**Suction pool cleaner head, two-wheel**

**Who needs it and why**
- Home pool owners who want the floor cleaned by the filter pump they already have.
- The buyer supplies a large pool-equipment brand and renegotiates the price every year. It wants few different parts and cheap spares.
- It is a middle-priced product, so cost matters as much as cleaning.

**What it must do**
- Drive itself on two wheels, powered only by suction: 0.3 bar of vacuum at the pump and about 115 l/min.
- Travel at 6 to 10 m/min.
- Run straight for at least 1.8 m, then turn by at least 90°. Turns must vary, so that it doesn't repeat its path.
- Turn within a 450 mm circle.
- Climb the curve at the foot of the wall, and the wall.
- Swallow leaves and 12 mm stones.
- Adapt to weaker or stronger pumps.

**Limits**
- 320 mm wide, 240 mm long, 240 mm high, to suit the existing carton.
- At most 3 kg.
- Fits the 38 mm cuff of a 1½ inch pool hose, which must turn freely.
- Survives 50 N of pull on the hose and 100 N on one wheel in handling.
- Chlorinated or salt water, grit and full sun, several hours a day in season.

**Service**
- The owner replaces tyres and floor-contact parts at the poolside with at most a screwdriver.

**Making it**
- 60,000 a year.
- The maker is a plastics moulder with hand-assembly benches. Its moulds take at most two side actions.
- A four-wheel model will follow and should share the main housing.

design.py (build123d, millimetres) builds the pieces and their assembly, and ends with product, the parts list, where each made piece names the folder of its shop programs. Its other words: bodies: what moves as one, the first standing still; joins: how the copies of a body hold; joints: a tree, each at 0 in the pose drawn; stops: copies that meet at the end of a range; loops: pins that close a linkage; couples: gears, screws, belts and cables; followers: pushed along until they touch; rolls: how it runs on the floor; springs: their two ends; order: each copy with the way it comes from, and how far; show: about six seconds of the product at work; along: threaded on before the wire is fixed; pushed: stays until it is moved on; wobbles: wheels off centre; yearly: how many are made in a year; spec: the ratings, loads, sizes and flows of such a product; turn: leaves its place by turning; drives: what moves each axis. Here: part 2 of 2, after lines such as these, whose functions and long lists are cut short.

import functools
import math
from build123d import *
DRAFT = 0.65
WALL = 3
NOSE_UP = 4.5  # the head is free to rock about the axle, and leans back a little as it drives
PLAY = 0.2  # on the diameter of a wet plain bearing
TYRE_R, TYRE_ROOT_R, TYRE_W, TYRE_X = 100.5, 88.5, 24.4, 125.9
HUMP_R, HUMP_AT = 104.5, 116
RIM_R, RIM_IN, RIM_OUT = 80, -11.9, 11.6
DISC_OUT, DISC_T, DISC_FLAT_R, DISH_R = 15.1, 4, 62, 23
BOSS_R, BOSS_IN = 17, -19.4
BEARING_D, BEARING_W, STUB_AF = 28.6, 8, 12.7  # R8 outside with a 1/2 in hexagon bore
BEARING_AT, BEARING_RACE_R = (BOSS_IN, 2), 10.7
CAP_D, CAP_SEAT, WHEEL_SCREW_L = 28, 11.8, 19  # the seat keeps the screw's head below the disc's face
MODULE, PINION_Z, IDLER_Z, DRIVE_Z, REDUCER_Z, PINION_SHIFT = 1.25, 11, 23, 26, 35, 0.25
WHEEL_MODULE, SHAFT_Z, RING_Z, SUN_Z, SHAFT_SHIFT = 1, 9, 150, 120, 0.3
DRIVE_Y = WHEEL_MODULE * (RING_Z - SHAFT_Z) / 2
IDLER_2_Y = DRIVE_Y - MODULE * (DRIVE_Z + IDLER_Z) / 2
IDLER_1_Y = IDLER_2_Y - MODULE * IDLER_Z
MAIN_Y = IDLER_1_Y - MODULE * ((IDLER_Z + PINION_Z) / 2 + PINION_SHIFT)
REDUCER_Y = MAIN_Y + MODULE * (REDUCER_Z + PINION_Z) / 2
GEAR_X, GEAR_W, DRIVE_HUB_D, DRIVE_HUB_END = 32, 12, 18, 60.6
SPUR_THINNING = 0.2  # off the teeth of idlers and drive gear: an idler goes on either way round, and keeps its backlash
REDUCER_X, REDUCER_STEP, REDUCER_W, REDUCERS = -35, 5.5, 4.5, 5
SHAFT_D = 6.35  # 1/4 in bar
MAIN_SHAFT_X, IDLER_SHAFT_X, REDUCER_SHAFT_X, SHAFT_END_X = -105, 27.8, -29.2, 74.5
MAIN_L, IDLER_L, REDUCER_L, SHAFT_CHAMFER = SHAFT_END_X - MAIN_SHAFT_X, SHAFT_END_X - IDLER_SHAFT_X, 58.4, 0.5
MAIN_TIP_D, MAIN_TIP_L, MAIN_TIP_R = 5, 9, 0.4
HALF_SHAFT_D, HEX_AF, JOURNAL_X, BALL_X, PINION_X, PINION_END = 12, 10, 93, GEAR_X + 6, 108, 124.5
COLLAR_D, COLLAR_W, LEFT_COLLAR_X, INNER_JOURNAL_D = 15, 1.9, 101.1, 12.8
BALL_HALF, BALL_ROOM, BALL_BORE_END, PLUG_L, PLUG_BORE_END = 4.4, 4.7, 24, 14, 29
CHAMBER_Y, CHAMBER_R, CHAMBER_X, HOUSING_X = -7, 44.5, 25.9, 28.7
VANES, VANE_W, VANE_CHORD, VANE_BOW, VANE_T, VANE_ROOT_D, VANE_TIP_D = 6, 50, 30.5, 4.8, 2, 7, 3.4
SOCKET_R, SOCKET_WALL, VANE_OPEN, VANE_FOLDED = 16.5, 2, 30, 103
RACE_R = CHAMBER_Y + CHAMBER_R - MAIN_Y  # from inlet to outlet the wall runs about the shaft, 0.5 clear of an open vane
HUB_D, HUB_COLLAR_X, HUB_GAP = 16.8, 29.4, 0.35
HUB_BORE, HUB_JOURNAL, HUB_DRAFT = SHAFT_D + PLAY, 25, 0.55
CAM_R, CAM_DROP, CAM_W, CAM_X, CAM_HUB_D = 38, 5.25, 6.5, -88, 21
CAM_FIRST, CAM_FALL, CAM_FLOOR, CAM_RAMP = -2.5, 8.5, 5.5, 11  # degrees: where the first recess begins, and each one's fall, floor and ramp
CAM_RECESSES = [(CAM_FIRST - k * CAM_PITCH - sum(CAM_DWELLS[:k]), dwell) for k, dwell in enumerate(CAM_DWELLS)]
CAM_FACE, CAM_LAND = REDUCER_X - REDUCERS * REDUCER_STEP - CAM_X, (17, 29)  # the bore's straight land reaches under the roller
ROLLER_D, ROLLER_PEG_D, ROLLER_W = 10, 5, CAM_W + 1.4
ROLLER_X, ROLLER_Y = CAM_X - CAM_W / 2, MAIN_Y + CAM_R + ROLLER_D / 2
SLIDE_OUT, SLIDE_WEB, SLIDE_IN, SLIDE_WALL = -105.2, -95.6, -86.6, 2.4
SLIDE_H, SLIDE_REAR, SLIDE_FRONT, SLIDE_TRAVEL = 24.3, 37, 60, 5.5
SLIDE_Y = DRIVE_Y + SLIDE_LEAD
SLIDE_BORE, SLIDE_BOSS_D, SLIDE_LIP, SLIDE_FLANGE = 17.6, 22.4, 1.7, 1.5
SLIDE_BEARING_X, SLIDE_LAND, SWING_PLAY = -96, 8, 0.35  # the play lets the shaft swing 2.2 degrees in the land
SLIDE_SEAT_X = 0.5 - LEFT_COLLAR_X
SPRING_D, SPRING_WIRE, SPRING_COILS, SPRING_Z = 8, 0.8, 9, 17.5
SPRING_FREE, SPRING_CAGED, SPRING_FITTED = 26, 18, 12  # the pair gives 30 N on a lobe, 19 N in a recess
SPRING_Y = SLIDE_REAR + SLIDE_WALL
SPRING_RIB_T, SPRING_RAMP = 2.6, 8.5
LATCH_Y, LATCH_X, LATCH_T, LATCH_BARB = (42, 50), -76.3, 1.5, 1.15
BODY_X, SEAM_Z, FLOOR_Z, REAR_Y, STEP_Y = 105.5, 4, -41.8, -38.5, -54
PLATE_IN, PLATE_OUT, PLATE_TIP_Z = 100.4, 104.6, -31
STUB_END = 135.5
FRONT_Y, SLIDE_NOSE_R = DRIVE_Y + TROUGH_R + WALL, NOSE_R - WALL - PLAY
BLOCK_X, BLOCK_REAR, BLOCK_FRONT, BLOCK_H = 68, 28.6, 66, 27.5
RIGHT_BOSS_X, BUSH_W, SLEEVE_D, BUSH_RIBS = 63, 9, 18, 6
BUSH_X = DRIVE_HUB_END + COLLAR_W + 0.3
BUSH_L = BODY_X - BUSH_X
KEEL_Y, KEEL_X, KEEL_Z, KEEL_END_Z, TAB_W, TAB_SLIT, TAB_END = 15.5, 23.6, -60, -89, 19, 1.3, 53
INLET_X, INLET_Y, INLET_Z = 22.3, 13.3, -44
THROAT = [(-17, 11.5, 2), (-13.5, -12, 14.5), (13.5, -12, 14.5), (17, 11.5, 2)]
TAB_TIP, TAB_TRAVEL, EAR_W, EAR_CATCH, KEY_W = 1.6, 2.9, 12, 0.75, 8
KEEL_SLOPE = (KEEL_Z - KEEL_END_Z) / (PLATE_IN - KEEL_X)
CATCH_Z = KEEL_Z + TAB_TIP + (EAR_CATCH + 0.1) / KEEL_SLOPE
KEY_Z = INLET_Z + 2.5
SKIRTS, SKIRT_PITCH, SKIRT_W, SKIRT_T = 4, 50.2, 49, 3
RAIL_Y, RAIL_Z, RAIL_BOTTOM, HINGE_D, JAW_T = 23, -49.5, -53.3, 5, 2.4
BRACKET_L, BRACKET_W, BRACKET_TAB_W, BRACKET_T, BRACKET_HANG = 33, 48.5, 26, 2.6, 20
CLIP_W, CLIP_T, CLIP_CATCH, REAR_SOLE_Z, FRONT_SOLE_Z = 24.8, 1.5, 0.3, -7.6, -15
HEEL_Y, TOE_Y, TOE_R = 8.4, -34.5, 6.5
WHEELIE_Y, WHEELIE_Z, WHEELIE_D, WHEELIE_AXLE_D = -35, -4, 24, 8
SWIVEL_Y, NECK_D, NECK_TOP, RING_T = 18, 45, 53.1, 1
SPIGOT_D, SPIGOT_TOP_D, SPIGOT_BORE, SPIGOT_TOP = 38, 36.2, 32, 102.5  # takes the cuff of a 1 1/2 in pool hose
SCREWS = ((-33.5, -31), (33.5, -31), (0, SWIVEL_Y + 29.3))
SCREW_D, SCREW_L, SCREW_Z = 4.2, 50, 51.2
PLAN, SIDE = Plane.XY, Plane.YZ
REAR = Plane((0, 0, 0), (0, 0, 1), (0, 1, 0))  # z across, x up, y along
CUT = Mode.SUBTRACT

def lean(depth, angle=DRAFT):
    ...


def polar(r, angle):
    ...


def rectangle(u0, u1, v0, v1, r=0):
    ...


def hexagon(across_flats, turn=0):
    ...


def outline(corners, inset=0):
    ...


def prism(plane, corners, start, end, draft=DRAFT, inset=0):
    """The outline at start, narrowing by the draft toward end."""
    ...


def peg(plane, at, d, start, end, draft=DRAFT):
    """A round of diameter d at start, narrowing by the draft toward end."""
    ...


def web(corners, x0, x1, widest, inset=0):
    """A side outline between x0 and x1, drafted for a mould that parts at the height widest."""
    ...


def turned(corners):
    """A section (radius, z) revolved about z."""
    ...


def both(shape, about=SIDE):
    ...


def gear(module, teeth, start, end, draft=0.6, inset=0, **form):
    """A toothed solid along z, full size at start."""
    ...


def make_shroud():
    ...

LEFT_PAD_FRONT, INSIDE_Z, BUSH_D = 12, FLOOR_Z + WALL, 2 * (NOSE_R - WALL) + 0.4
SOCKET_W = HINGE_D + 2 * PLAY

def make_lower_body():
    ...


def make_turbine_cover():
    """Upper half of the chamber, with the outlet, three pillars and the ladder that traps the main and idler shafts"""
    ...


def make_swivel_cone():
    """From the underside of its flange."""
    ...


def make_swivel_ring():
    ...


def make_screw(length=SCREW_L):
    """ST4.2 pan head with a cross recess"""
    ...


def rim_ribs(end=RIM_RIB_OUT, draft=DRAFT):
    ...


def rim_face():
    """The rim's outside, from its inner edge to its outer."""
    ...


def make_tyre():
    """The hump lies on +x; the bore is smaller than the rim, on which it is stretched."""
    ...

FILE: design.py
@functools.cache
def make_wheel_hub():
    """A dished disc with a ring gear in its rim and a second gear within that"""
    floor, seat, sun = DISC_OUT - DISC_T, BEARING_D / 2 - 0.03, WHEEL_MODULE * SUN_Z / 2
    outer_seat, ring_end, inside = BEARING_AT[1] + BEARING_W, RIM_OUT - DISC_T, RIM_R - 2.4
    with BuildPart() as hub:
        with BuildSketch(Plane.XZ):
            add(outline([(seat + 0.5, BOSS_IN), (BOSS_R - 0.2, BOSS_IN), (BOSS_R + 0.1, outer_seat - 2.2), (DISH_R + 1, floor), (DISC_FLAT_R, floor), (73.4, ring_end + 0.9),
                         (73.4, ring_end), (inside, ring_end), (inside, RIM_IN), *rim_face(), (DISC_FLAT_R, DISC_OUT, 40), (DISH_R, DISC_OUT, 2), (seat + 1.2, outer_seat),
                         (seat, outer_seat - 0.5), (seat, BEARING_AT[1]), (seat - 1, BEARING_AT[1]), (seat - 1.25, BOSS_IN + BEARING_W), (seat, BOSS_IN + BEARING_W), (seat, BOSS_IN + 0.5)]))
        revolve(axis=Axis.Z)
        gaps = gear(WHEEL_MODULE, RING_Z, RIM_IN, ring_end, shift=SHAFT_SHIFT, inset=-0.1, addendum=1.3, dedendum=0.95, thinner=-0.3)
        teeth = gear(WHEEL_MODULE, SUN_Z, floor, RIM_IN, shift=-SHAFT_SHIFT, inset=-0.1)
        add([peg(PLAN, (0, 0), 2 * inside + 1, RIM_IN, ring_end, 0) - gaps, teeth - peg(PLAN, (0, 0), 2 * sun - 7.6, RIM_IN, floor), *rim_ribs()])
    return hub.part


def make_bearing_outer():
    with BuildPart() as ring:
        with BuildSketch(Plane.XZ):
            add(outline(rectangle(BEARING_RACE_R, BEARING_D / 2, 0, BEARING_W, 0.4)))
        revolve(axis=Axis.Z)
    return ring.part


def make_bearing_inner():
    with BuildPart() as ring:
        with BuildSketch():
            Circle(BEARING_RACE_R - 0.1)
            RegularPolygon(STUB_AF / 2, 6, major_radius=False, rotation=30, mode=CUT)
        extrude(amount=BEARING_W)
    return ring.part


@functools.cache
def make_wheel_cap():
    """It rests on the stub's end, just clear of the bearing's inner ring, and takes the screw's head in a recess"""
    foot, seat, bore = STUB_END - TYRE_X, BEARING_AT[1] + BEARING_W, SCREW_D / 2 + 0.2
    with BuildPart() as cap:
        with BuildSketch(Plane.XZ):
            add(outline([(bore, foot), (5, foot), (5.1, seat), (BEARING_RACE_R - 1, seat + 0.4), (CAP_D / 2, seat + 2), (CAP_D / 2, DISC_OUT - 1.5, 0.8),
                         (4.8, DISC_OUT - 1.1), (4.6, CAP_SEAT), (bore, CAP_SEAT)]))
        revolve(axis=Axis.Z)
    return cap.part


def vane_leaves(fold):
    """The direction in which a vane leaves its socket, when its chord trails the radius by fold."""
    return 2 * math.degrees(math.atan(2 * VANE_BOW / VANE_CHORD)) - fold


@functools.cache
def make_turbine_hub():
    """Six sockets, whose lips stop the vanes, between two round collars that shut the chamber's walls, and two pinions"""
    half, socket_d = VANE_W / 2, VANE_ROOT_D + PLAY
    with BuildPart() as hub:
        arm = peg(PLAN, (SOCKET_R, 0), socket_d + 2 * SOCKET_WALL + 1, 0, half).fuse(prism(PLAN, rectangle(5, SOCKET_R, -1.1, 1.1), 0, half))
        add(peg(PLAN, (0, 0), HUB_D, 0, HUB_COLLAR_X, HUB_DRAFT))
        with PolarLocations(0, VANES):
            add(arm)
        lips = [(vane_leaves(VANE_OPEN), 90), (vane_leaves(VANE_FOLDED), -90)]
        (a, b), (c, d) = ([Vector(SOCKET_R, 0) + Vector(*polar(s, way)) + Vector(*polar(VANE_T / 2 - 0.1, way + side)) for s in (1, 8)] for way, side in lips)
        mouth = prism(PLAN, [(p.X, p.Y) for p in (a, b, Vector(SOCKET_R, 0) + Vector(*polar(9, (lips[0][0] + lips[1][0]) / 2)), d, c)], 0, half, -DRAFT)
        room = peg(PLAN, (SOCKET_R, 0), socket_d - 0.1, 0, half, -DRAFT).fuse(mouth)
        with PolarLocations(0, VANES):
            add(room, mode=CUT)
        mirror(about=PLAN)
        for start, end in ((HUB_COLLAR_X, GEAR_X + GEAR_W), (-HUB_COLLAR_X, REDUCER_X - REDUCER_STEP + 0.3)):
            add(gear(MODULE, PINION_Z, start, end, shift=PINION_SHIFT, addendum=0.7, inset=-0.05))
        # The bore is reamed straight, so that the pinions stay in mesh; its mouths keep their draft
        add([peg(PLAN, (0, 0), HUB_BORE, -HUB_JOURNAL, HUB_JOURNAL, 0), *both(peg(PLAN, (0, 0), HUB_BORE, HUB_JOURNAL, 45, -HUB_DRAFT), PLAN)], mode=CUT)
    return hub.part


@functools.cache
def make_vane():
    """The root's axis is z, and the chord lies along x"""
    half = VANE_W / 2
    with BuildPart() as vane:
        with BuildSketch():
            with BuildLine():
                arc = ThreePointArc((0, 0), (VANE_CHORD / 2, VANE_BOW), (VANE_CHORD, 0), mode=Mode.PRIVATE)
            SlotArc(arc, VANE_T)
            Circle(VANE_ROOT_D / 2)
            with Locations((VANE_CHORD, 0)):
                Circle(VANE_TIP_D / 2)
        extrude(amount=half, both=True)
        add([prism(REAR, rectangle(z - 6.6, z + 6.6, -1.7, 1, 1), VANE_ROOT_D / 2 + 0.1, -1, 2) for z in (-15.6, 0, 15.6)], mode=CUT)
    return vane.part


def spur_wheel(teeth, start, end, **form):
    """A webbed drive gear with its hub left out. Its teeth are full size at start; neighbours lie opposite ways, so that their drafts cancel."""
    pocket = MODULE * (teeth - 2.5) - 5
    with BuildPart() as wheel:
        add(gear(MODULE, teeth, start, end, inset=-0.06, thinner=SPUR_THINNING, **form))
        add([peg(PLAN, (0, 0), pocket, face, GEAR_W / 2 + way * 1.4, 1) for face, way in ((0, -1), (GEAR_W, 1))], mode=CUT)
    return wheel.part


def gear_hub(d, start, widest, end):
    return turned([(0, start), (d / 2 - lean(widest - start), start), (d / 2, widest), (d / 2 - lean(end - widest), end), (0, end)])


def shaft_bore(start, end):
    r = (SHAFT_D + PLAY) / 2
    return turned([(0, start), (r + 0.4, start), (r, start + 0.4), (r, end - 0.4), (r + 0.4, end), (0, end)])


@functools.cache
def make_idler_gear():
    with BuildPart() as idler:
        add(spur_wheel(IDLER_Z, 0, GEAR_W, addendum=1))
        add(gear_hub(12, -0.3, GEAR_W / 2, GEAR_W + 0.3))
        add(shaft_bore(-0.3, GEAR_W + 0.3), mode=CUT)
    return idler.part


@functools.cache
def make_drive_gear():
    """A hexagon socket at each end takes a half-shaft"""
    end, floor = DRIVE_HUB_END - GEAR_X, BALL_X - GEAR_X + BALL_ROOM
    with BuildPart() as drive:
        add(spur_wheel(DRIVE_Z, GEAR_W, 0))
        add(gear_hub(DRIVE_HUB_D, 0, GEAR_W / 2, end))
        for mouth, bottom, way in ((0, floor, 1), (end, floor + WALL, -1)):
            add(prism(PLAN, hexagon(HEX_AF + 0.1), bottom, mouth, -DRAFT), mode=CUT)
            add(prism(PLAN, hexagon(HEX_AF + 1.8), mouth, mouth + way * 0.9, 45), mode=CUT)
    return drive.part


@functools.cache
def make_reduction_gear():
    end = 2 * REDUCER_STEP - 0.3
    with BuildPart() as reducer:
        add(gear(MODULE, REDUCER_Z, 0, REDUCER_W, 0, shift=-PINION_SHIFT))
        add(turned([(7, -1), (17.6, -1), (17.4, 1.7), (7.2, 1.7)]), mode=CUT)
        add(gear(MODULE, PINION_Z, REDUCER_W, end, 0, shift=PINION_SHIFT))
        add(shaft_bore(0, end), mode=CUT)
    return reducer.part


def cam_recess(begin, dwell):
    """A fall, a floor for the roller, and a ramp that pushes it out again. The cam turns toward rising angles, but the roller can climb either flank."""
    low, foot, last = CAM_R - CAM_DROP, begin - CAM_FALL, begin - CAM_FALL - CAM_FLOOR - dwell
    fall, ramp = ([polar(low + CAM_DROP * 1.3, at + 1.3 * span), (*polar(low + CAM_DROP / 2, at + span / 2), 25), (*polar(low, at), ROLLER_D / 2 - 0.6)]
                  for at, span in ((foot, CAM_FALL), (last, -CAM_RAMP)))
    floor = [(*polar(low, (foot + last) / 2), low / 2)] if dwell else []
    return [*fall, *floor, *ramp[::-1], polar(CAM_R + 10, (foot + last) / 2)]


@functools.cache
def make_cam():
    """The last reduction wheel, a hollow hub and the cam, from the wheel's face"""
    face, end = CAM_FACE, CAM_FACE + CAM_W
    with BuildPart() as cam:
        with BuildSketch(Plane.XZ):
            add(outline([(0, face - 0.9), (CAM_HUB_D / 2, face - 0.9), (CAM_R, face), (CAM_R - lean(CAM_W), end), (0, end)]))
        revolve(axis=Axis.Z)
        dish = turned([(CAM_HUB_D / 2, end - 3.8), (CAM_R - 3, end - 3.8), (CAM_R - 2.8, end + 1), (CAM_HUB_D / 2 - 0.2, end + 1)])
        add(dish.cut(*(prism(PLAN, cam_recess(*recess), face, end + 2, 1, -2.8).mirror(Plane.XZ) for recess in CAM_RECESSES)), mode=CUT)
        for begin, dwell in CAM_RECESSES:
            add(prism(PLAN, cam_recess(begin, dwell), face - 1, end + 0.1, -DRAFT).mirror(Plane.XZ), mode=CUT)
        add(gear(MODULE, REDUCER_Z, 0, REDUCER_W, 0, shift=-PINION_SHIFT))
        add(turned([(0, 1), (19, 1), (19, REDUCER_W), (CAM_HUB_D / 2, REDUCER_W + 0.3), (CAM_HUB_D / 2, face), (0, face)]))
        add(turned([(CAM_HUB_D / 2, -1), (17.6, -1), (17.4, 1.7), (CAM_HUB_D / 2 + 0.2, 1.7)]), mode=CUT)
        add(gear_hub(11, end - 1, end, end + 1.2))
        for mouth, bottom in ((-0.1, end / 2 - 1.3), (end + 0.1, end / 2 + 1.3)):
            add(turned([(5.6, mouth), (8.4, mouth), (8.2, bottom), (5.8, bottom)]), mode=CUT)
        add([peg(PLAN, (0, 0), SHAFT_D + PLAY, CAM_LAND[0], CAM_LAND[1], 0),
             *(peg(PLAN, (0, 0), SHAFT_D + PLAY, start, mouth, -DRAFT) for start, mouth in zip(CAM_LAND, (0, end + 1.2)))], mode=CUT)
    return cam.part


def lattice(start, end):
    """Triangular pockets that leave a zigzag of ribs on both sides of a half-shaft's web."""
    count = round((end - start) / 9)
    y = HALF_SHAFT_D / 2 - 0.7
    nodes = [(start + (end - start) * min(max(k, 0), count) / count, y if k % 2 else -y) for k in range(-1, count + 2)]
    return [pocket for k in range(count + 1) for pocket in both(prism(REAR, nodes[k:k + 3], HALF_SHAFT_D / 2 + 0.1, 1.3, 1, 0.75), Plane.XZ)]


def half_shaft(origin, inner):
    """A half-shaft along z, with z = 0 at the distance origin from the body's middle: the section of its inner end, then journal and pinion."""
    r = HALF_SHAFT_D / 2
    journal, pinion, end = (x - origin for x in (JOURNAL_X, PINION_X, PINION_END))
    with BuildPart() as shaft:
        with BuildSketch(Plane.XZ):
            add(outline([*inner, (r, pinion - 0.2), (r - 0.2, pinion), (0, pinion)]))
        revolve(axis=Axis.Z)
        add(gear(WHEEL_MODULE, SHAFT_Z, pinion, end, shift=SHAFT_SHIFT, addendum=0.8, dedendum=1.4, inset=-0.08))
        add(peg(PLAN, (0, 0), 4.2, end, journal - 0.5), mode=CUT)
    return shaft.part


def collar(start, d):
    """The section of a thrust collar on a half-shaft that goes on with the diameter d."""
    return [(HALF_SHAFT_D / 2, start), (COLLAR_D / 2, start + 0.1), (COLLAR_D / 2, start + COLLAR_W - 0.1), (d / 2, start + COLLAR_W)]


@functools.cache
def make_left_shaft():
    """From the middle of its ball-shaped hexagon"""
    r = HALF_SHAFT_D / 2
    with BuildPart() as shaft:
        add([half_shaft(-BALL_X, [(0, 7.5), (r - 0.5, 7.5), (r, 8), *collar(LEFT_COLLAR_X + BALL_X, HALF_SHAFT_D)]), peg(PLAN, (0, 0), HEX_AF - 1.4, 4, 8, 0)])
        sections = [outline(hexagon(HEX_AF - less)).moved(Pos(0, 0, z)) for z, less in ((-BALL_HALF, 1.2), (-1.2, 0), (1.2, 0), (BALL_HALF, 1.2))]
        loft(sections, ruled=True)
        add([peg(PLAN, (0, 0), 5, -BALL_HALF, BALL_BORE_END), *lattice(BALL_BORE_END + 0.8, JOURNAL_X + BALL_X - 1.2)], mode=CUT)
    return shaft.part


@functools.cache
def make_right_shaft():
    """From the end of the drive gear's hub, which is pressed on to its hexagon as far as the collar"""
    mouth = HEX_AF + 0.16 + 2 * lean(DRIVE_HUB_END - BALL_X - BALL_ROOM - WALL)
    inner = [(0, 0), (HALF_SHAFT_D / 2 + 1, 0), *collar(0, INNER_JOURNAL_D)[1:], (INNER_JOURNAL_D / 2 - 0.08, 10.5), (HALF_SHAFT_D / 2, 11.5)]
    with BuildPart() as shaft:
        add([half_shaft(DRIVE_HUB_END, inner), prism(PLAN, hexagon(mouth), 0, 1 - PLUG_L),
             prism(PLAN, hexagon(mouth - 2 * lean(PLUG_L - 1)), 1 - PLUG_L, -PLUG_L, 30)])
        add(peg(PLAN, (0, 0), 5.8, -PLUG_L, PLUG_BORE_END), mode=CUT)
    return shaft.part


@functools.cache
def make_right_bush():
    """From its inner end: a sleeve for both journals of the right shaft, and a dished flange that ends flush with the body's side"""
    sleeve, rim, dish = SLEEVE_D / 2, BUSH_D / 2, BUSH_L - BUSH_W
    with BuildPart() as bush:
        with BuildSketch(Plane.XZ):
            add(outline([((INNER_JOURNAL_D + PLAY) / 2, 0), (sleeve - 0.5, 0), (sleeve, 0.6), (sleeve + lean(BUSH_L - 3.2), BUSH_L - 2.6), (rim - 2.5, BUSH_L - 2.6), (rim - 2.3, dish),
                         (rim - 0.5, dish), (rim, dish + 0.6), (rim + lean(BUSH_W - 0.6), BUSH_L), ((HALF_SHAFT_D + PLAY) / 2, BUSH_L)]))
        revolve(axis=Axis.Z)
        for r, start, end in ((sleeve, 0.6, BUSH_L - 2), (rim, dish + 0.6, BUSH_L)):  # crush ribs
            crest = r + 0.17
            rib = prism(REAR, [(start, r - 0.3), (start + 0.6, crest), (end, crest + lean(end - start - 0.6)), (end, r - 0.3)], -0.5, 0.5, 0)
            with PolarLocations(0, BUSH_RIBS):
                add(rib)
    return bush.part


def slide_outline():
    nose = SLIDE_NOSE_R
    upper = [(ROLLER_Y - 6.5, 7, 6), (SLIDE_REAR, 7), (SLIDE_REAR, SLIDE_H, 1), (SLIDE_FRONT, SLIDE_H, 1), (SLIDE_FRONT, nose), (DRIVE_Y + nose, nose, nose - 0.1)]
    return upper + [(c[0], -c[1], *c[2:]) for c in upper[::-1]]


def slide_hollow():
    """The pocket in the slide's outer face."""
    return prism(SIDE, slide_outline(), SLIDE_OUT, SLIDE_WEB - SLIDE_WALL, inset=SLIDE_WALL) - peg(SIDE, (SLIDE_Y, 0), SLIDE_BOSS_D, SLIDE_WEB, SLIDE_OUT)


def latch_channel():
    """The room in line with the upper latch's barb."""
    top = SLIDE_H - 0.4
    return prism(REAR, [(top, LATCH_X), (top - lean(SLIDE_OUT - LATCH_X), SLIDE_OUT), (BLOCK_H, SLIDE_OUT), (BLOCK_H, LATCH_X)], *LATCH_Y, 0)


@functools.cache
def make_slide():
    """In the body's coordinates, as it lies when the cam holds it forward"""
    cage, top = SPRING_D / 2 + 0.25, SLIDE_H - 0.4
    with BuildPart() as slide:
        # Two cages hold the springs squeezed, in the roller's plane; the body's ribs reach them through slots
        add(prism(SIDE, slide_outline(), SLIDE_OUT, SLIDE_WEB))
        add(both(prism(SIDE, rectangle(SLIDE_REAR, SLIDE_FRONT, SPRING_Z - cage - SLIDE_WALL, SLIDE_H, 1), SLIDE_OUT, SLIDE_IN), PLAN))
        room = rectangle(SPRING_Y - 0.1, SPRING_Y + SPRING_CAGED, SPRING_Z - cage, SPRING_Z + cage)
        slot = rectangle(SPRING_Y + SPRING_FITTED - 0.6, SLIDE_FRONT + 1, SPRING_Z - SPRING_RIB_T / 2 - 0.25, SPRING_Z + SPRING_RIB_T / 2 + 0.25)
        add([slide_hollow(), *both(prism(SIDE, room, SLIDE_IN, SLIDE_WEB), PLAN), *both(prism(SIDE, slot, SLIDE_IN, SLIDE_OUT), PLAN)], mode=CUT)
        # Two latches click into windows of the block, and keep the slide in while the shroud is off
        latch = [(top - LATCH_T - 0.15, SLIDE_IN - 1), (top - LATCH_T, LATCH_X + 3), (top - 0.3, LATCH_X + 3), (top + LATCH_BARB, LATCH_X + 0.4), (top + LATCH_BARB, LATCH_X),
                 (top, LATCH_X - 0.01), (top, SLIDE_IN - 1)]
        add(both(prism(REAR, latch, *LATCH_Y, 0) & prism(SIDE, rectangle(*LATCH_Y, 0, BLOCK_H), SLIDE_IN - 1, LATCH_X + 3), PLAN))
        add(both(latch_channel(), PLAN), mode=CUT)
        # The roller's peg
        add([peg(SIDE, (ROLLER_Y, 0), ROLLER_PEG_D + 4, SLIDE_WEB - 1, CAM_X - CAM_W - 0.2), peg(SIDE, (ROLLER_Y, 0), ROLLER_PEG_D, SLIDE_WEB, CAM_X - CAM_W + ROLLER_W, 0)])
        # The shaft's collar is trapped between a lip and the pressed-in bearing
        r, lip, end = SLIDE_BORE / 2, SLIDE_OUT + SLIDE_LIP, SLIDE_IN - SLIDE_FLANGE
        add(peg(SIDE, (SLIDE_Y, 0), SLIDE_BOSS_D + 0.2, SLIDE_WEB - 1, end))
        bore = [(0, SLIDE_OUT), (HALF_SHAFT_D / 2 + 0.9, SLIDE_OUT), (HALF_SHAFT_D / 2 + 0.9, lip), (r - 0.6, lip), (r - 0.5, SLIDE_SEAT_X), (r, SLIDE_SEAT_X),
                (r + lean(end - SLIDE_SEAT_X), end - 0.4), (r + 0.55, end), (0, end)]
        add(turned(bore).moved(Pos(0, SLIDE_Y) * SIDE.location), mode=CUT)
    return slide.part


@functools.cache
def make_slide_bearing():
    """From the middle of its land; the bore opens beyond it, so that the shaft can swing"""
    start, end, land = SLIDE_SEAT_X - SLIDE_BEARING_X, SLIDE_IN - SLIDE_BEARING_X, SLIDE_LAND / 2
    r, seat, flange = (HALF_SHAFT_D + SWING_PLAY) / 2, SLIDE_BORE / 2 - 0.05, end - SLIDE_FLANGE
    with BuildPart() as bearing:
        with BuildSketch(Plane.XZ):
            add(outline([(r + 0.4, start), (seat - 0.4, start), (seat, start + 0.5), (seat + lean(flange - start - 0.5), flange), (SLIDE_BOSS_D / 2, flange), (SLIDE_BOSS_D / 2, end),
                         (r + 0.6, end), (r, land), (r, -land)]))
        revolve(axis=Axis.Z)
        crest = seat + 0.1
        rib = prism(REAR, [(start + 0.5, seat - 0.3), (start + 1.5, crest), (flange, crest + lean(flange - start - 1.5)), (flange, seat - 0.3)], -0.5, 0.5, 0)
        with PolarLocations(0, BUSH_RIBS):  # crush ribs
            add(rib)
    return bearing.part


def make_cam_roller():
    """Its chamfers lead it on to the cam"""
    bore, r = (ROLLER_PEG_D + PLAY) / 2, ROLLER_D / 2
    with BuildPart() as roller:
        with BuildSketch(Plane.XZ):
            add(outline([(bore, 0), (r - 0.8, 0), (r, 0.8), (r, ROLLER_W - 0.8), (r - 0.8, ROLLER_W), (bore, ROLLER_W)]))
        revolve(axis=Axis.Z)
    return roller.part


def make_slide_spring():
    with BuildPart() as spring:
        with BuildSketch():
            Circle(SPRING_D / 2)
            Circle(SPRING_D / 2 - SPRING_WIRE, mode=CUT)
        extrude(amount=SPRING_FITTED)
    return spring.part


def steel_shaft(length):
    with BuildPart() as shaft:
        Cylinder(SHAFT_D / 2, length, align=(Align.CENTER, Align.CENTER, Align.MIN))
        chamfer(shaft.edges().filter_by(GeomType.CIRCLE), SHAFT_CHAMFER)
    return shaft.part


def make_main_shaft():
    """From its left end: the shoulder of its tip stops it at the left pad, and the cover's ladder shuts it in"""
    r, tip, c = SHAFT_D / 2, MAIN_TIP_D / 2, SHAFT_CHAMFER
    with BuildPart() as shaft:
        with BuildSketch(Plane.XZ):
            add(outline([(0, 0), (tip - c, 0), (tip, c), (tip, MAIN_TIP_L, MAIN_TIP_R), (r, MAIN_TIP_L), (r, MAIN_L - c), (r - c, MAIN_L), (0, MAIN_L)]))
        revolve(axis=Axis.Z)
    return shaft.part


def make_idler_shaft():
    return steel_shaft(IDLER_L)


def make_reduction_shaft():
    return steel_shaft(REDUCER_L)

@functools.cache
def make_skirt_bracket():
    """It hangs from its upper pin at the origin, with its outer face toward -y."""
    half, tab, t = BRACKET_W / 2, BRACKET_TAB_W / 2, BRACKET_T / 2
    with BuildPart() as bracket:
        for z in (0, -BRACKET_L):
            pin = peg(SIDE, (0, z), HINGE_D, -half, half, 0)
            add(pin.chamfer(0.4, None, pin.edges().filter_by(GeomType.CIRCLE)))
        add(prism(REAR, [(0, -tab), (0, tab), (-7.5, tab), (-7.5, half), (-23.5, half), (-23.5, -half), (-7.5, -half), (-7.5, -tab)], -t, t, 0))
        add(prism(REAR, rectangle(-27, -21, -half, half), 0.6, 2.5, 0))
        add(both(prism(REAR, rectangle(-BRACKET_L, -22, CLIP_W / 2 + 0.3, half), 0.6, 2.5, 0)))
        add(both(prism(REAR, rectangle(-BRACKET_L, -22, CLIP_W / 2 + 0.3, CLIP_W / 2 + 1.8), -t, 1, 0)))
        add(both(prism(SIDE, [(0, -7.5), (t + 1.4, -7.5, 1), (t + 1.4, -16, 3), (0, -19.5)], tab + 0.5, half, 0)))  # pads that stop the drop
    return bracket.part


def snap_ring(at, d, mouth_at):
    """A C-shaped clip along x for a pin of diameter d: its body and the room for the pin."""
    gap, end = d / 2 - CLIP_CATCH * d / HINGE_D, CLIP_W / 2 + 0.1
    mouth = prism(SIDE, [(0, -gap), (d / 2, -gap), (d / 2 + 3, -gap - 1.2), (d / 2 + 3, gap + 1.2), (d / 2, gap), (0, gap)], 0, end, -0.55)
    room = peg(SIDE, at, d + 0.15, 0, end, -0.8).fuse(mouth.rotate(Axis.X, mouth_at).moved(Pos(0, *at)))
    return both(peg(SIDE, at, d + 2 * CLIP_T + 0.5, 0, CLIP_W / 2, 0.8)), both(room)


def sole(z, tip):
    """Side outline of a skirt whose underside lies at z, from its upturned heel to the given tip."""
    return [(HEEL_Y - SKIRT_T, 1.5, 1), (HEEL_Y, 1.5, 1), (HEEL_Y, z, 6), *tip, (HEEL_Y - SKIRT_T, z + SKIRT_T, 6 - SKIRT_T)]


@functools.cache
def make_rear_skirt():
    """Hinged at the origin, with its toe toward -y."""
    top = REAR_SOLE_Z + SKIRT_T
    toe = [(TOE_Y, REAR_SOLE_Z, TOE_R), (TOE_Y - 1, 4.6, 1.2), (TOE_Y - 1 + SKIRT_T, 4.8, 1.2), (TOE_Y + SKIRT_T, top, TOE_R - SKIRT_T)]
    ring, room = snap_ring((0, 0), HINGE_D, 62)
    with BuildPart() as skirt:
        add([prism(SIDE, sole(REAR_SOLE_Z, toe), 0, way * SKIRT_W / 2, DRAFT, -0.1) for way in (1, -1)])
        fillet([e for e in skirt.edges() if abs(e.center().X) > SKIRT_W / 2 - 0.01], 0.7)
        add(ring + [prism(SIDE, rectangle(-3.4, 2, top - 1, -2), 0, way * CLIP_W / 2) for way in (1, -1)])
        add(room, mode=CUT)
    return skirt.part


@functools.cache
def make_front_skirt():
    """Hinged at the origin; its middle runs on between the rollers and curls up in front of their axle"""
    top, cut, nose = FRONT_SOLE_Z + SKIRT_T, WHEELIE_Y + WHEELIE_D / 2 - 1, WHEELIE_Y - WHEELIE_D / 2 + 0.8
    curl = [(nose, FRONT_SOLE_Z, 11), (nose, WHEELIE_Z + 1.5, 1.2), (nose + SKIRT_T, WHEELIE_Z + 1.5, 1.2), (nose + SKIRT_T, top, 11 - SKIRT_T)]
    with BuildPart() as skirt:
        add([prism(SIDE, sole(FRONT_SOLE_Z, curl), 0, way * SKIRT_W / 2, DRAFT, -0.1) for way in (1, -1)])
        add(both(prism(SIDE, rectangle(-60, cut, -20, 20), SKIRT_W / 2 + 1, CLIP_W / 2)), mode=CUT)
        for at, d, mouth_at in (((0, 0), HINGE_D, 62), ((WHEELIE_Y, WHEELIE_Z), WHEELIE_AXLE_D, 90)):
            ring, room = snap_ring(at, d, mouth_at)
            add(ring + [prism(SIDE, rectangle(at[0] - 1.5, at[0] + 1.5, top - 1, at[1] - 2), 0, way * CLIP_W / 2) for way in (1, -1)])
            add(room, mode=CUT)
    return skirt.part


@functools.cache
def make_skirt_roller():
    """Two hollow drums on one axle"""
    r, axle, inner, end = WHEELIE_D / 2, WHEELIE_AXLE_D / 2, CLIP_W / 2 + 0.25, SKIRT_W / 2
    half = [(axle, inner), (r, inner + 0.5, 1.2), (r, end, 0.5), (r - 1.9, end), (r - 2.1, inner + 2.5), (2, inner + 2.2), (1.8, 1), (0, 1)]
    with BuildPart() as roller:
        with BuildSketch(Plane.XZ):
            add(outline(half + [(c[0], -c[1], *c[2:]) for c in half[::-1]]))
        revolve(axis=Axis.Z)
    return roller.part


@functools.cache
def make_throat():
    """The medium throat, in the body's coordinates"""
    x, y, catch = KEEL_X - 0.3, KEEL_Y - 0.3, CATCH_Z
    pin = RAIL_Y - SOCKET_W / 2
    with BuildPart() as throat:
        add([prism(PLAN, rectangle(-x, x, -y, y, 1), catch, end) for end in (INLET_Z, KEEL_Z)])
        add(prism(PLAN, rectangle(-x, x, -y, y, 2.5), KEEL_Z, INLET_Z - 2.2, inset=2), mode=CUT)
        add([prism(PLAN, THROAT, INLET_Z - 1, KEEL_Z, inset=-2), prism(PLAN, rectangle(-7, 7, 1 - y, -8), INLET_Z - 1, KEEL_Z)])
        add(prism(PLAN, THROAT, INLET_Z, KEEL_Z), mode=CUT)
        # Each ear's underside is square to the body's spring tab, which props it like a pawl; a thumb presses the tab up and clear
        nose, foot = KEEL_X + EAR_CATCH, KEEL_Z + 0.6
        ear = [(foot, x - 1), (foot, nose - KEEL_SLOPE * (catch - foot)), (catch, nose), (catch + 0.45, nose), (catch + 2.85, x - 0.2), (catch + 2.85, x - 1)]
        add(both(prism(REAR, ear, -EAR_W / 2, EAR_W / 2, 0)))
        add(prism(PLAN, rectangle(-KEY_W / 2, KEY_W / 2, 0.2 - y, -INLET_Y + 0.3), INLET_Z - 1, KEY_Z))  # it fits one way round only
        jaw = [(y - 1, RAIL_BOTTOM - 1.4), (RAIL_Y - 0.5, RAIL_BOTTOM - 1.4), (RAIL_Y - 0.5, RAIL_Z - SOCKET_W / 2), (pin + 0.1, RAIL_Z - SOCKET_W / 2, 1.9),
               (pin - 0.05, RAIL_Z + 2), (pin - 2, RAIL_Z + 2), (pin - 2.2, RAIL_BOTTOM + 1), (y - 1, RAIL_BOTTOM + 1)]
        add(both(web(jaw, -10, 10, RAIL_BOTTOM - 1.4), Plane.XZ))
        # A fin on each jaw stands between the two middle hinge pins, and keeps them home in the rail
        fin = (SKIRT_PITCH - BRACKET_W) / 2 - 0.15
        wedge = [(RAIL_BOTTOM, -fin), (RAIL_Z, 0.05 - fin), (RAIL_Z + 1.5, -0.35), (RAIL_Z + 1.5, 0.35), (RAIL_Z, fin - 0.05), (RAIL_BOTTOM, fin)]
        add(both(prism(REAR, wedge, pin - 1, RAIL_Y - 0.6, 0), Plane.XZ))
    return throat.part


# Where the pieces lie. Round pieces have their axis along their own z.
AXLE_Z = TYRE_R
HEAD = Pos(0, 0, AXLE_Z) * Rot(NOSE_UP, 0, 0)


def on_axis(x, y, angle=0, way=1, swing=0):
    """The place of a round piece on a transverse axis, turned by angle, with its own z toward way * x."""
    return HEAD * Pos(x, y, 0) * Rot(0, 0, swing) * Rot(angle, 0, 0) * SIDE.location * Rot(90 - 90 * way, 0, 0)


def point(x, y, z):
    return [round(v, 3) for v in (HEAD * Pos(x, y, z)).position]


def way(x, y, z):
    return [round(v, 5) for v in Vector(x, y, z).rotate(Axis.X, NOSE_UP)]


def meshed(angle, teeth, other_teeth, toward):
    """The angle of a gear that lies in the direction toward from one at angle, and meshes with it."""
    return toward + 180 + (toward - angle) * teeth / other_teeth + 180 / other_teeth


# Every gear's angle follows from the cam's
STEERING = [0]
for stage in range(REDUCERS + 1):
    STEERING.insert(0, meshed(STEERING[0], REDUCER_Z, PINION_Z, 180 * (stage % 2)) % (360 / PINION_Z))
TURBINE_AT = STEERING[0]
IDLER_1_AT = meshed(TURBINE_AT, PINION_Z, IDLER_Z, 0)
IDLER_2_AT = meshed(IDLER_1_AT, IDLER_Z, IDLER_Z, 0)
DRIVE_AT = meshed(IDLER_2_AT, IDLER_Z, DRIVE_Z, 0)
WHEEL_AT = DRIVE_AT * SHAFT_Z / RING_Z
LEFT_PIVOT_X, LEFT_PIVOT_Y = SLIDE_BEARING_X - SLIDE_LAND / 2, SLIDE_Y - 0.15  # the teeth push the left shaft to the rear of its bearing
LEFT_SWING = math.degrees(math.atan((LEFT_PIVOT_Y - DRIVE_Y) / (LEFT_PIVOT_X - BALL_X)))
VANE_STOPS = (27.8, 95.6)
RIGHT_WHEEL_AT, LEFT_WHEEL_AT = (WHEEL_AT + round((at - WHEEL_AT) * RING_Z / 360) * 360 / RING_Z for at in (HUMP_AT, HUMP_AT - 120))


def in_chamber(y, z, margin):
    """Whether a point lies that far inside the chamber's wall."""
    if z > SEAM_Z or y < CHAMBER_Y:
        return math.hypot(y - CHAMBER_Y, z - SEAM_Z) < CHAMBER_R - margin
    return z > SEAM_Z - CHAMBER_R + margin and math.hypot(y - MAIN_Y, z) < RACE_R - margin


def vane_pose(k):
    """The socket of vane k, its chord's direction, and its fold: it opens until it meets its stop or the chamber's wall."""
    angle, fold = TURBINE_AT + 360 * k / VANES, VANE_STOPS[1]
    root = Vector(MAIN_Y, 0) + Vector(*polar(SOCKET_R, angle))
    while fold > VANE_STOPS[0] + 0.05 and in_chamber(*tuple(root + Vector(*polar(VANE_CHORD, angle - fold + 0.1)))[:2], VANE_TIP_D / 2 + 0.03):
        fold -= 0.1
    return root.X, root.Y, angle - fold, fold


VANE_POSES = [vane_pose(k) for k in range(VANES)]
SKIRT_X = [SKIRT_PITCH * (k - (SKIRTS - 1) / 2) for k in range(SKIRTS)]
REAR_TOE_DOWN, FRONT_TOE_DOWN = 15.8, 16.05


def bracket_place(x, end):
    """end: -1 at the rear, 1 at the front."""
    return HEAD * Pos(x, end * RAIL_Y, RAIL_Z) * Rot(0, 0, 90 + 90 * end) * Rot(-BRACKET_HANG, 0, 0)


def skirt_place(x, end):
    return bracket_place(x, end) * Pos(0, 0, -BRACKET_L) * Rot(BRACKET_HANG + (FRONT_TOE_DOWN if end > 0 else REAR_TOE_DOWN), 0, 0)


def roller_place(x):
    return skirt_place(x, 1) * Pos(0, WHEELIE_Y, WHEELIE_Z) * SIDE.location


SIDES = ((1, RIGHT_WHEEL_AT), (-1, LEFT_WHEEL_AT))
REDUCER_AXES = [(REDUCER_X - k * REDUCER_STEP, MAIN_Y if k % 2 else REDUCER_Y) for k in range(REDUCERS + 1)]

if __name__ == "__main__":
    ring, screw, spring, idler_shaft = make_swivel_ring(), make_screw(), make_slide_spring(), make_idler_shaft()
    outer_ring, inner_ring, wheel_screw = make_bearing_outer(), make_bearing_inner(), make_screw(WHEEL_SCREW_L)
    assembly = Compound(children=[
        HEAD * make_lower_body(),  # Lower body-1
        HEAD * make_shroud(),  # Shroud-1
        HEAD * make_turbine_cover(),  # Turbine cover-1
        HEAD * make_throat(),  # Throat-1
        *[HEAD * Pos(x, y, SCREW_Z) * screw for x, y in SCREWS],  # Screw
        *[HEAD * Pos(0, SWIVEL_Y, NECK_TOP + k * RING_T) * ring for k in range(2)],  # Swivel ring
        HEAD * Pos(0, SWIVEL_Y, NECK_TOP + 2 * RING_T) * make_swivel_cone(),  # Swivel cone-1
        on_axis(MAIN_SHAFT_X, MAIN_Y) * make_main_shaft(),  # Main shaft-1
        on_axis(0, MAIN_Y, TURBINE_AT) * make_turbine_hub(),  # Turbine hub-1
        *[HEAD * Pos(0, y, z) * Rot(chord, 0, 0) * SIDE.location * make_vane() for y, z, chord, _ in VANE_POSES],  # Vane
        *[on_axis(IDLER_SHAFT_X, y) * idler_shaft for y in (IDLER_1_Y, IDLER_2_Y)],  # Idler shaft
        on_axis(GEAR_X + GEAR_W, IDLER_1_Y, IDLER_1_AT, -1) * make_idler_gear(),  # Idler gear-1
        on_axis(GEAR_X, IDLER_2_Y, IDLER_2_AT) * make_idler_gear(),  # Idler gear-2
        on_axis(GEAR_X, DRIVE_Y, DRIVE_AT) * make_drive_gear(),  # Drive gear-1
        on_axis(DRIVE_HUB_END, DRIVE_Y, DRIVE_AT) * make_right_shaft(),  # Right shaft-1
        on_axis(BUSH_X, DRIVE_Y) * make_right_bush(),  # Right bush-1
        on_axis(BALL_X, DRIVE_Y, DRIVE_AT, -1, LEFT_SWING) * make_left_shaft(),  # Left shaft-1
        on_axis(REDUCER_SHAFT_X, REDUCER_Y, 0, -1) * make_reduction_shaft(),  # Reduction shaft-1
        *[on_axis(x, y, at, -1) * make_reduction_gear() for (x, y), at in zip(REDUCER_AXES[:-1], STEERING[1:])],  # Reduction gear
        on_axis(*REDUCER_AXES[-1], STEERING[-1], -1) * make_cam(),  # Cam-1
        HEAD * make_slide(),  # Slide-1
        on_axis(SLIDE_BEARING_X, SLIDE_Y) * make_slide_bearing(),  # Slide bearing-1
        on_axis(CAM_X - CAM_W - 0.1, ROLLER_Y) * make_cam_roller(),  # Cam roller-1
        *[HEAD * Pos(ROLLER_X, SPRING_Y, z) * Rot(-90, 0, 0) * spring for z in (SPRING_Z, -SPRING_Z)],  # Slide spring
        *[on_axis(s * TYRE_X, 0, at, s) * make_wheel_hub() for s, at in SIDES],  # Wheel hub
        *[on_axis(s * TYRE_X, 0, at, s) * make_tyre() for s, at in SIDES],  # Tyre
        *[on_axis(s * (TYRE_X + z), 0, 0, s) * outer_ring for s, _ in SIDES for z in BEARING_AT],  # Bearing outer ring
        *[on_axis(s * (TYRE_X + z), 0, 0, s) * inner_ring for s, _ in SIDES for z in BEARING_AT],  # Bearing inner ring
        *[on_axis(s * TYRE_X, 0, 0, s) * make_wheel_cap() for s, _ in SIDES],  # Wheel cap
        *[on_axis(s * (TYRE_X + CAP_SEAT), 0, 0, s) * wheel_screw for s, _ in SIDES],  # Wheel screw
        *[bracket_place(x, end) * make_skirt_bracket() for end in (-1, 1) for x in SKIRT_X],  # Skirt bracket
        *[skirt_place(x, -1) * make_rear_skirt() for x in SKIRT_X],  # Rear skirt
        *[skirt_place(x, 1) * make_front_skirt() for x in SKIRT_X],  # Front skirt
        *[roller_place(x) * make_skirt_roller() for x in SKIRT_X],  # Skirt roller
    ])

WHITE, NATURAL, BLACK = "#ececec plastic", "#e6e6df plastic", "#22252b plastic"
ACETAL, STAINLESS = "acetal (POM)", "stainless steel 316"
# All runs under water, so nothing is nylon, which swells there
MADE = {
    "Lower body": ("ABS", WHITE), "Shroud": ("ASA", WHITE), "Turbine cover": ("ABS", WHITE), "Throat": ("ABS", WHITE),
    "Swivel ring": ("HDPE", "#2a55a8 plastic"), "Swivel cone": (ACETAL, "#f0f0ea plastic"),
    "Main shaft": (STAINLESS, "stainless steel"), "Idler shaft": (STAINLESS, "stainless steel"), "Reduction shaft": (STAINLESS, "stainless steel"),
    "Turbine hub": (ACETAL, "#efe6cf plastic"), "Vane": (ACETAL, "#f1ecdc plastic"),
    "Idler gear": (ACETAL, NATURAL), "Drive gear": (ACETAL, NATURAL), "Reduction gear": (ACETAL, NATURAL), "Cam": (ACETAL, NATURAL),
    "Right shaft": ("PBT-GF30", BLACK), "Left shaft": ("PBT-GF30", BLACK), "Right bush": (ACETAL, NATURAL),
    "Slide": (ACETAL, NATURAL), "Slide bearing": (ACETAL, NATURAL), "Cam roller": (ACETAL, NATURAL), "Slide spring": ("stainless steel 304", "stainless steel"),
    "Wheel hub": (ACETAL, WHITE), "Tyre": ("TPU", "#0a62c0 plastic"), "Wheel cap": (ACETAL, WHITE),
    "Skirt bracket": (ACETAL, NATURAL), "Rear skirt": (ACETAL, NATURAL), "Front skirt": (ACETAL, NATURAL), "Skirt roller": (ACETAL, NATURAL),
}
BEARING = "open ball bearing 1/2 in hexagon bore x 28.6 x 8, acetal races, stainless balls"
PIECES = {name: {"folder": name.lower().replace(" ", "_"), "material": material, "finish": finish} for name, (material, finish) in MADE.items()} | {
    "Screw": {"bought": f"TAPPING {SCREW_D}x{SCREW_L}", "finish": "stainless steel", "material": STAINLESS},
    "Wheel screw": {"bought": f"TAPPING {SCREW_D}x{WHEEL_SCREW_L}", "finish": "stainless steel", "material": STAINLESS},
    "Bearing outer ring": {"bought": BEARING, "material": ACETAL, "finish": WHITE, "grams": 7},
    "Bearing inner ring": {"bought": BEARING, "material": ACETAL, "finish": WHITE, "grams": 3},
}
ACROSS, AHEAD, UP = [1, 0, 0], way(0, 1, 0), way(0, 0, 1)
BRACKET_LIFT, BRACKET_DROP, TOE_DROP = 41, 12.6, 17.2
TOE_LIFT = {(-1, False): 105, (-1, True): 105, (1, False): 80.3, (1, True): 73.5}  # by end and side: the right tub is the longer one


def copies(name, *numbers):
    return [f"{name}-{n}" for n in numbers]


def hinge(name, on, at, axis=ACROSS, **more):
    return {"name": name, "type": "hinge", "on": on, "moves": name, "at": [round(v, 3) for v in at], "axis": axis, **more}


def mesh(follows, drive, ratio, follower, driver):
    return {"follows": follows, "drive": drive, "ratio": ratio, "between": [follower, driver]}


def slid_in(left, middle_left, middle_right, right):
    """A row's brackets come up through the rail's opening and slide outward; the right two are pushed up to the side plate to let the last one in."""
    down, gap, end = way(0, 0, -45), SKIRT_PITCH - BRACKET_W - 0.05, PLATE_IN - SKIRT_X[-1] - BRACKET_W / 2 - 0.05
    return [*({"put": [copy], "path": [[-x, 0, 0], down]} for copy, x in ((left, SKIRT_X[0]), (right, SKIRT_X[3]), (middle_right, SKIRT_X[2]))),
            {"put": [middle_left], "path": [[end + 2 * gap, 0, 0], down], "aside": {right: [end, 0, 0], middle_right: [end + gap, 0, 0]}}]


# Each skirt: its name, its end of the head, its place across, and its bracket, shoe and number
SKIRT_ROWS = [(f"{row} skirt {k + 1}", end, x, f"Skirt bracket-{k + 1 + SKIRTS * (end > 0)}", f"{row.capitalize()} skirt-{k + 1}", k + 1)
              for row, end in (("rear", -1), ("front", 1)) for k, x in enumerate(SKIRT_X)]
FRONT_ROW = SKIRT_ROWS[SKIRTS:]
STEERING_TRAIN = [("turbine", "Turbine hub-1"), *((f"reduction gear {k}", f"Reduction gear-{k}") for k in range(1, REDUCERS + 1)), ("cam", "Cam-1")]
WHEELS = (("right wheel", 1, 1), ("left wheel", -1, 2))

# There are no cables, boards or sensors: the pool's pump is the only supply, and stopping it stops the head.
# The pump pulls 0.3 bar at the far end of the hose, which takes most of that and passes about 1.9 l/s. An open vane less a folded one gives 26 N mm a kPa:
# 0.1 N m running at 4 kPa, and 0.4 N m stalled, when only the leak past the vanes flows and about half the vacuum lies across them.
# The turbine's 490 rpm, geared down 39.4 : 1, turn the wheels at 12.5 rpm; 1037 : 1 turn the cam once in 127 s.
TURBINE_SPEED = 2950
RUN = [(0, 30, 0), (0, 0, 30), (15, 0, 0), (45, 0, 0), (110, 0, 0), (180, 0, 0)]  # swivel, front row, rear row

product = {
    "name": "Two-wheel suction pool cleaner head",
    "yearly": 60000,
    "pieces": PIECES,
    "bodies": {
        "body": ["Lower body-1"],
        **{name: [copy] for name, copy in STEERING_TRAIN},
        **{f"vane {k}": [f"Vane-{k}"] for k in range(1, VANES + 1)},
        "idler 1": ["Idler gear-1"], "idler 2": ["Idler gear-2"],
        "drive shaft": ["Drive gear-1", "Right shaft-1"], "left shaft": ["Left shaft-1"],
        **{name: [f"Wheel hub-{n}", f"Tyre-{n}", *copies("Bearing outer ring", 2 * n - 1, 2 * n)] for name, _, n in WHEELS},
        "steering slide": ["Slide-1", "Slide bearing-1"], "cam roller": ["Cam roller-1"], "swivel": ["Swivel cone-1"],
        **{name + " bracket": [bracket] for name, _, _, bracket, _, _ in SKIRT_ROWS},
        **{name: [shoe] for name, _, _, _, shoe, _ in SKIRT_ROWS},
        **{name + " roller": [f"Skirt roller-{n}"] for name, *_, n in FRONT_ROW},
    },
    "joins": [
        # Whatever is pressed in is also shut in: the bush by the shroud, the slide's bearing by the body's ribs, the wheel bearings by stub and cap
        ["Right shaft-1", "Drive gear-1", "press"], ["Right bush-1", "Lower body-1", "press"], ["Slide bearing-1", "Slide-1", "press"], ["Throat-1", "Lower body-1", "snap"],
        *([f"Tyre-{n}", f"Wheel hub-{n}", "press"] for n in (1, 2)),
        *([f"Bearing outer ring-{n}", f"Wheel hub-{(n + 1) // 2}", "press"] for n in range(1, 5)),
        ["Slide-1", "Lower body-1", "snap"],
        *([shoe, bracket, "snap"] for _, _, _, bracket, shoe, _ in SKIRT_ROWS),
        *([f"Skirt roller-{n}", shoe, "snap"] for *_, shoe, n in FRONT_ROW),
    ],
    "joints": [
        hinge("turbine", "body", point(0, MAIN_Y, 0)),
        *(hinge(f"vane {k}", "turbine", point(0, y, z), range=[round(fold - stop, 1) for stop in VANE_STOPS[::-1]], holds_by="load")
          for k, (y, z, _, fold) in enumerate(VANE_POSES, 1)),
        *(hinge(name, "body", point(GEAR_X + GEAR_W / 2, y, 0)) for name, y in (("idler 1", IDLER_1_Y), ("idler 2", IDLER_2_Y), ("drive shaft", DRIVE_Y))),
        {"name": "left shaft", "type": "ball", "on": "drive shaft", "moves": "left shaft", "at": point(BALL_X, DRIVE_Y, 0), "axis": ACROSS,
         "range": {"tilt": [-2.4, 2.4], "lean": [-2.4, 2.4], "turn": [-1, 1]}},
        *(hinge(name, "body", point(side * TYRE_X, 0, 0), [-1, 0, 0]) for name, side, _ in WHEELS),
        *(hinge(name, "body", point(x - REDUCER_STEP, y, 0)) for (name, _), (x, y) in zip(STEERING_TRAIN[1:], REDUCER_AXES)),
        {"name": "steering slide", "type": "slide", "on": "body", "moves": "steering slide", "at": point(SLIDE_WEB, SLIDE_FRONT, 0), "axis": AHEAD, "range": [-SLIDE_TRAVEL, 0.2]},
        hinge("cam roller", "steering slide", point(ROLLER_X, ROLLER_Y, 0)),
        hinge("swivel", "body", point(0, SWIVEL_Y, NECK_TOP), UP),
        *(hinge(name + " bracket", "body", bracket_place(x, end).position, [end, 0, 0], range=[-BRACKET_DROP, BRACKET_LIFT], holds_by="load", lifted=True)
          for name, end, x, *_ in SKIRT_ROWS),
        *(hinge(name, name + " bracket", skirt_place(x, end).position, [end, 0, 0], range=[-TOE_DROP, TOE_LIFT[end, x > 0]], holds_by="load", lifted=True)
          for name, end, x, *_ in SKIRT_ROWS),
        *(hinge(name + " roller", name, roller_place(x).position) for name, _, x, *_ in FRONT_ROW),
    ],
    "stops": [stop for name, end, x, bracket, shoe, _ in SKIRT_ROWS for stop in (
        *({"joint": name + " bracket", "at": at, "between": [bracket, "Lower body-1"]} for at in (-BRACKET_DROP, BRACKET_LIFT)),
        {"joint": name, "at": -TOE_DROP, "between": [shoe, bracket]})],
    # The left shaft's ball also draws 0.1 out of its socket as the shaft swings
    "loops": [{"between": ["steering slide", "left shaft"], "type": "ball", "at": point(LEFT_PIVOT_X, LEFT_PIVOT_Y, 0), "axis": ACROSS}],
    "couples": [
        mesh("idler 1", "turbine", -PINION_Z / IDLER_Z, "Idler gear-1", "Turbine hub-1"),
        mesh("idler 2", "idler 1", -1, "Idler gear-2", "Idler gear-1"),
        mesh("drive shaft", "idler 2", -IDLER_Z / DRIVE_Z, "Drive gear-1", "Idler gear-2"),
        mesh("right wheel", "drive shaft", -SHAFT_Z / RING_Z, "Wheel hub-1", "Right shaft-1"),
        *(mesh(b[0], a[0], -PINION_Z / REDUCER_Z, b[1], a[1]) for a, b in zip(STEERING_TRAIN, STEERING_TRAIN[1:])),
    ],
    "followers": [
        {"joint": "steering slide", "between": ["Cam roller-1", "Cam-1"], "toward": -1},
        # On a lobe of the cam the left pinion pushes the wheel's ring gear forward; in a recess it pushes the inner gear, and the wheel runs backward
        {"joint": "left wheel", "between": ["Wheel hub-2", "Left shaft-1"], "pushed": True},
        *({"joint": f"vane {k}", "between": [f"Vane-{k}", "Lower body-1", "Turbine cover-1"], "toward": 1} for k in range(1, VANES + 1)),
    ],
    "springs": [{"copy": f"Slide spring-{n}", "from": ["steering slide", point(ROLLER_X, SPRING_Y, z)], "to": ["body", point(ROLLER_X, SPRING_Y + SPRING_FITTED, z)]}
                for n, z in ((1, SPRING_Z), (2, -SPRING_Z))],
    # It runs on both tyres, which are true but for their humps. Suction and the hose keep it upright; dry and let go, it is nose-heavy and tips forward about the axle.
    "rolls": {"along": [0, 1, 0], "wheels": [["right wheel", "Tyre-1"]], "driven_by": "right wheel", "wobbles": True},
    # The turbine is a water motor in a chamber of body and cover, and no controller moves it
    "drives": [{"joint": "turbine", "by": ["Turbine cover-1", "Turbine hub-1"], "rated": 0.1, "peak": 0.4, "speed": TURBINE_SPEED}],
    "order": [
        {"put": ["Lower body-1"]},
        {"group": "turbine", "steps": [{"put": ["Turbine hub-1"]}, {"put": copies("Vane", *range(1, VANES + 1)), "from": ACROSS, "travel": 70}]},
        {"put": ["@turbine"], "from": UP, "travel": 110},
        *(step for n in (1, 2) for step in ({"put": [f"Idler gear-{n}"], "path": [way(0, 2.8, 0), way(0, 0, 60)]}, {"put": [f"Idler shaft-{n}"], "from": ACROSS, "travel": 110})),
        {"put": ["Drive gear-1"], "path": [[-12.5, 0, 0], way(0, 0, 60)]},
        {"put": ["Right shaft-1"], "from": ACROSS, "travel": 100},
        {"put": ["Right bush-1"], "from": ACROSS, "travel": 80},
        {"put": ["Reduction gear-1"], "path": [[-REDUCER_STEP, 0, 0], way(0, 0, 70)]},
        *({"put": [f"Reduction gear-{n}"], "from": UP, "travel": 70} for n in (3, 5)),
        {"put": ["Reduction shaft-1"], "from": [-1, 0, 0], "travel": 110},
        *({"put": [copy], "path": [way(0, -2.3, 0.4), way(0, 0, 90)]} for copy in (*copies("Reduction gear", 2, 4), "Cam-1")),
        {"put": ["Main shaft-1"], "from": ACROSS, "travel": 245},
        {"group": "steering", "steps": [{"put": ["Slide-1"]}, {"put": ["Cam roller-1"], "from": ACROSS, "travel": 15}, {"put": ["Left shaft-1"], "from": ACROSS, "travel": 45},
                                        {"put": ["Slide bearing-1"], "from": ACROSS, "travel": 150}, {"put": copies("Slide spring", 1, 2), "from": ACROSS, "travel": 20}]},
        {"put": ["@steering"], "from": [-1, 0, 0], "travel": 180},
        {"put": ["Turbine cover-1"], "from": UP, "travel": 60},
        *({"put": [f"Swivel ring-{n}"], "from": UP, "travel": 10} for n in (1, 2)),
        {"put": ["Swivel cone-1"], "from": UP, "travel": 20},
        {"put": ["Shroud-1"], "from": UP, "travel": 110},
        {"put": copies("Screw", 1, 2, 3), "from": UP, "travel": 85},
        *(step for row in (SKIRT_ROWS[:SKIRTS], FRONT_ROW) for step in slid_in(*(bracket for _, _, _, bracket, _, _ in row))),
        *(step for name, end, _, bracket, shoe, n in SKIRT_ROWS for step in (
            {"put": [shoe], "from": way(0, end * 0.6, -0.8), "travel": 30},
            *([{"put": [f"Skirt roller-{n}"], "path": [way(0, 2.8, 9.6), way(0, 40, 0)]}] if end > 0 else []))),
        {"put": ["Throat-1"], "from": way(0, 0, -1), "travel": 60},
        *(step for name, side, n in WHEELS for step in (
            {"group": name, "steps": [{"put": [f"Wheel hub-{n}"]},
                                      *({"put": [f"Bearing outer ring-{k}", f"Bearing inner ring-{k}"], "from": [out * side, 0, 0], "travel": 20} for k, out in ((2 * n - 1, -1), (2 * n, 1))),
                                      {"put": [f"Tyre-{n}"], "from": [side, 0, 0], "travel": 35}]},
            {"put": ["@" + name], "from": [side, 0, 0], "travel": 40},
            {"put": [f"Wheel cap-{n}"], "from": [side, 0, 0], "travel": 15},
            {"put": [f"Wheel screw-{n}"], "from": [side, 0, 0], "travel": 35})),
    ],
    "show": [{"move": {"turbine": second * TURBINE_SPEED, "swivel": swivel,
                       **{name + " bracket": front if end > 0 else rear for name, end, x, *_ in SKIRT_ROWS if abs(x) < SKIRT_PITCH}}, "seconds": 1, "steady": True}
             for second, (swivel, front, rear) in enumerate(RUN, 1)],
    "spec": {"size": [282, 201, 211], "grams": 2280,
             "flows": [{"of": "water", "bar": 0.3, "in": point(0, 0, KEEL_Z + 2), "out": point(0, SWIVEL_Y, SPIGOT_TOP - 2), "bore": 20}]},
}
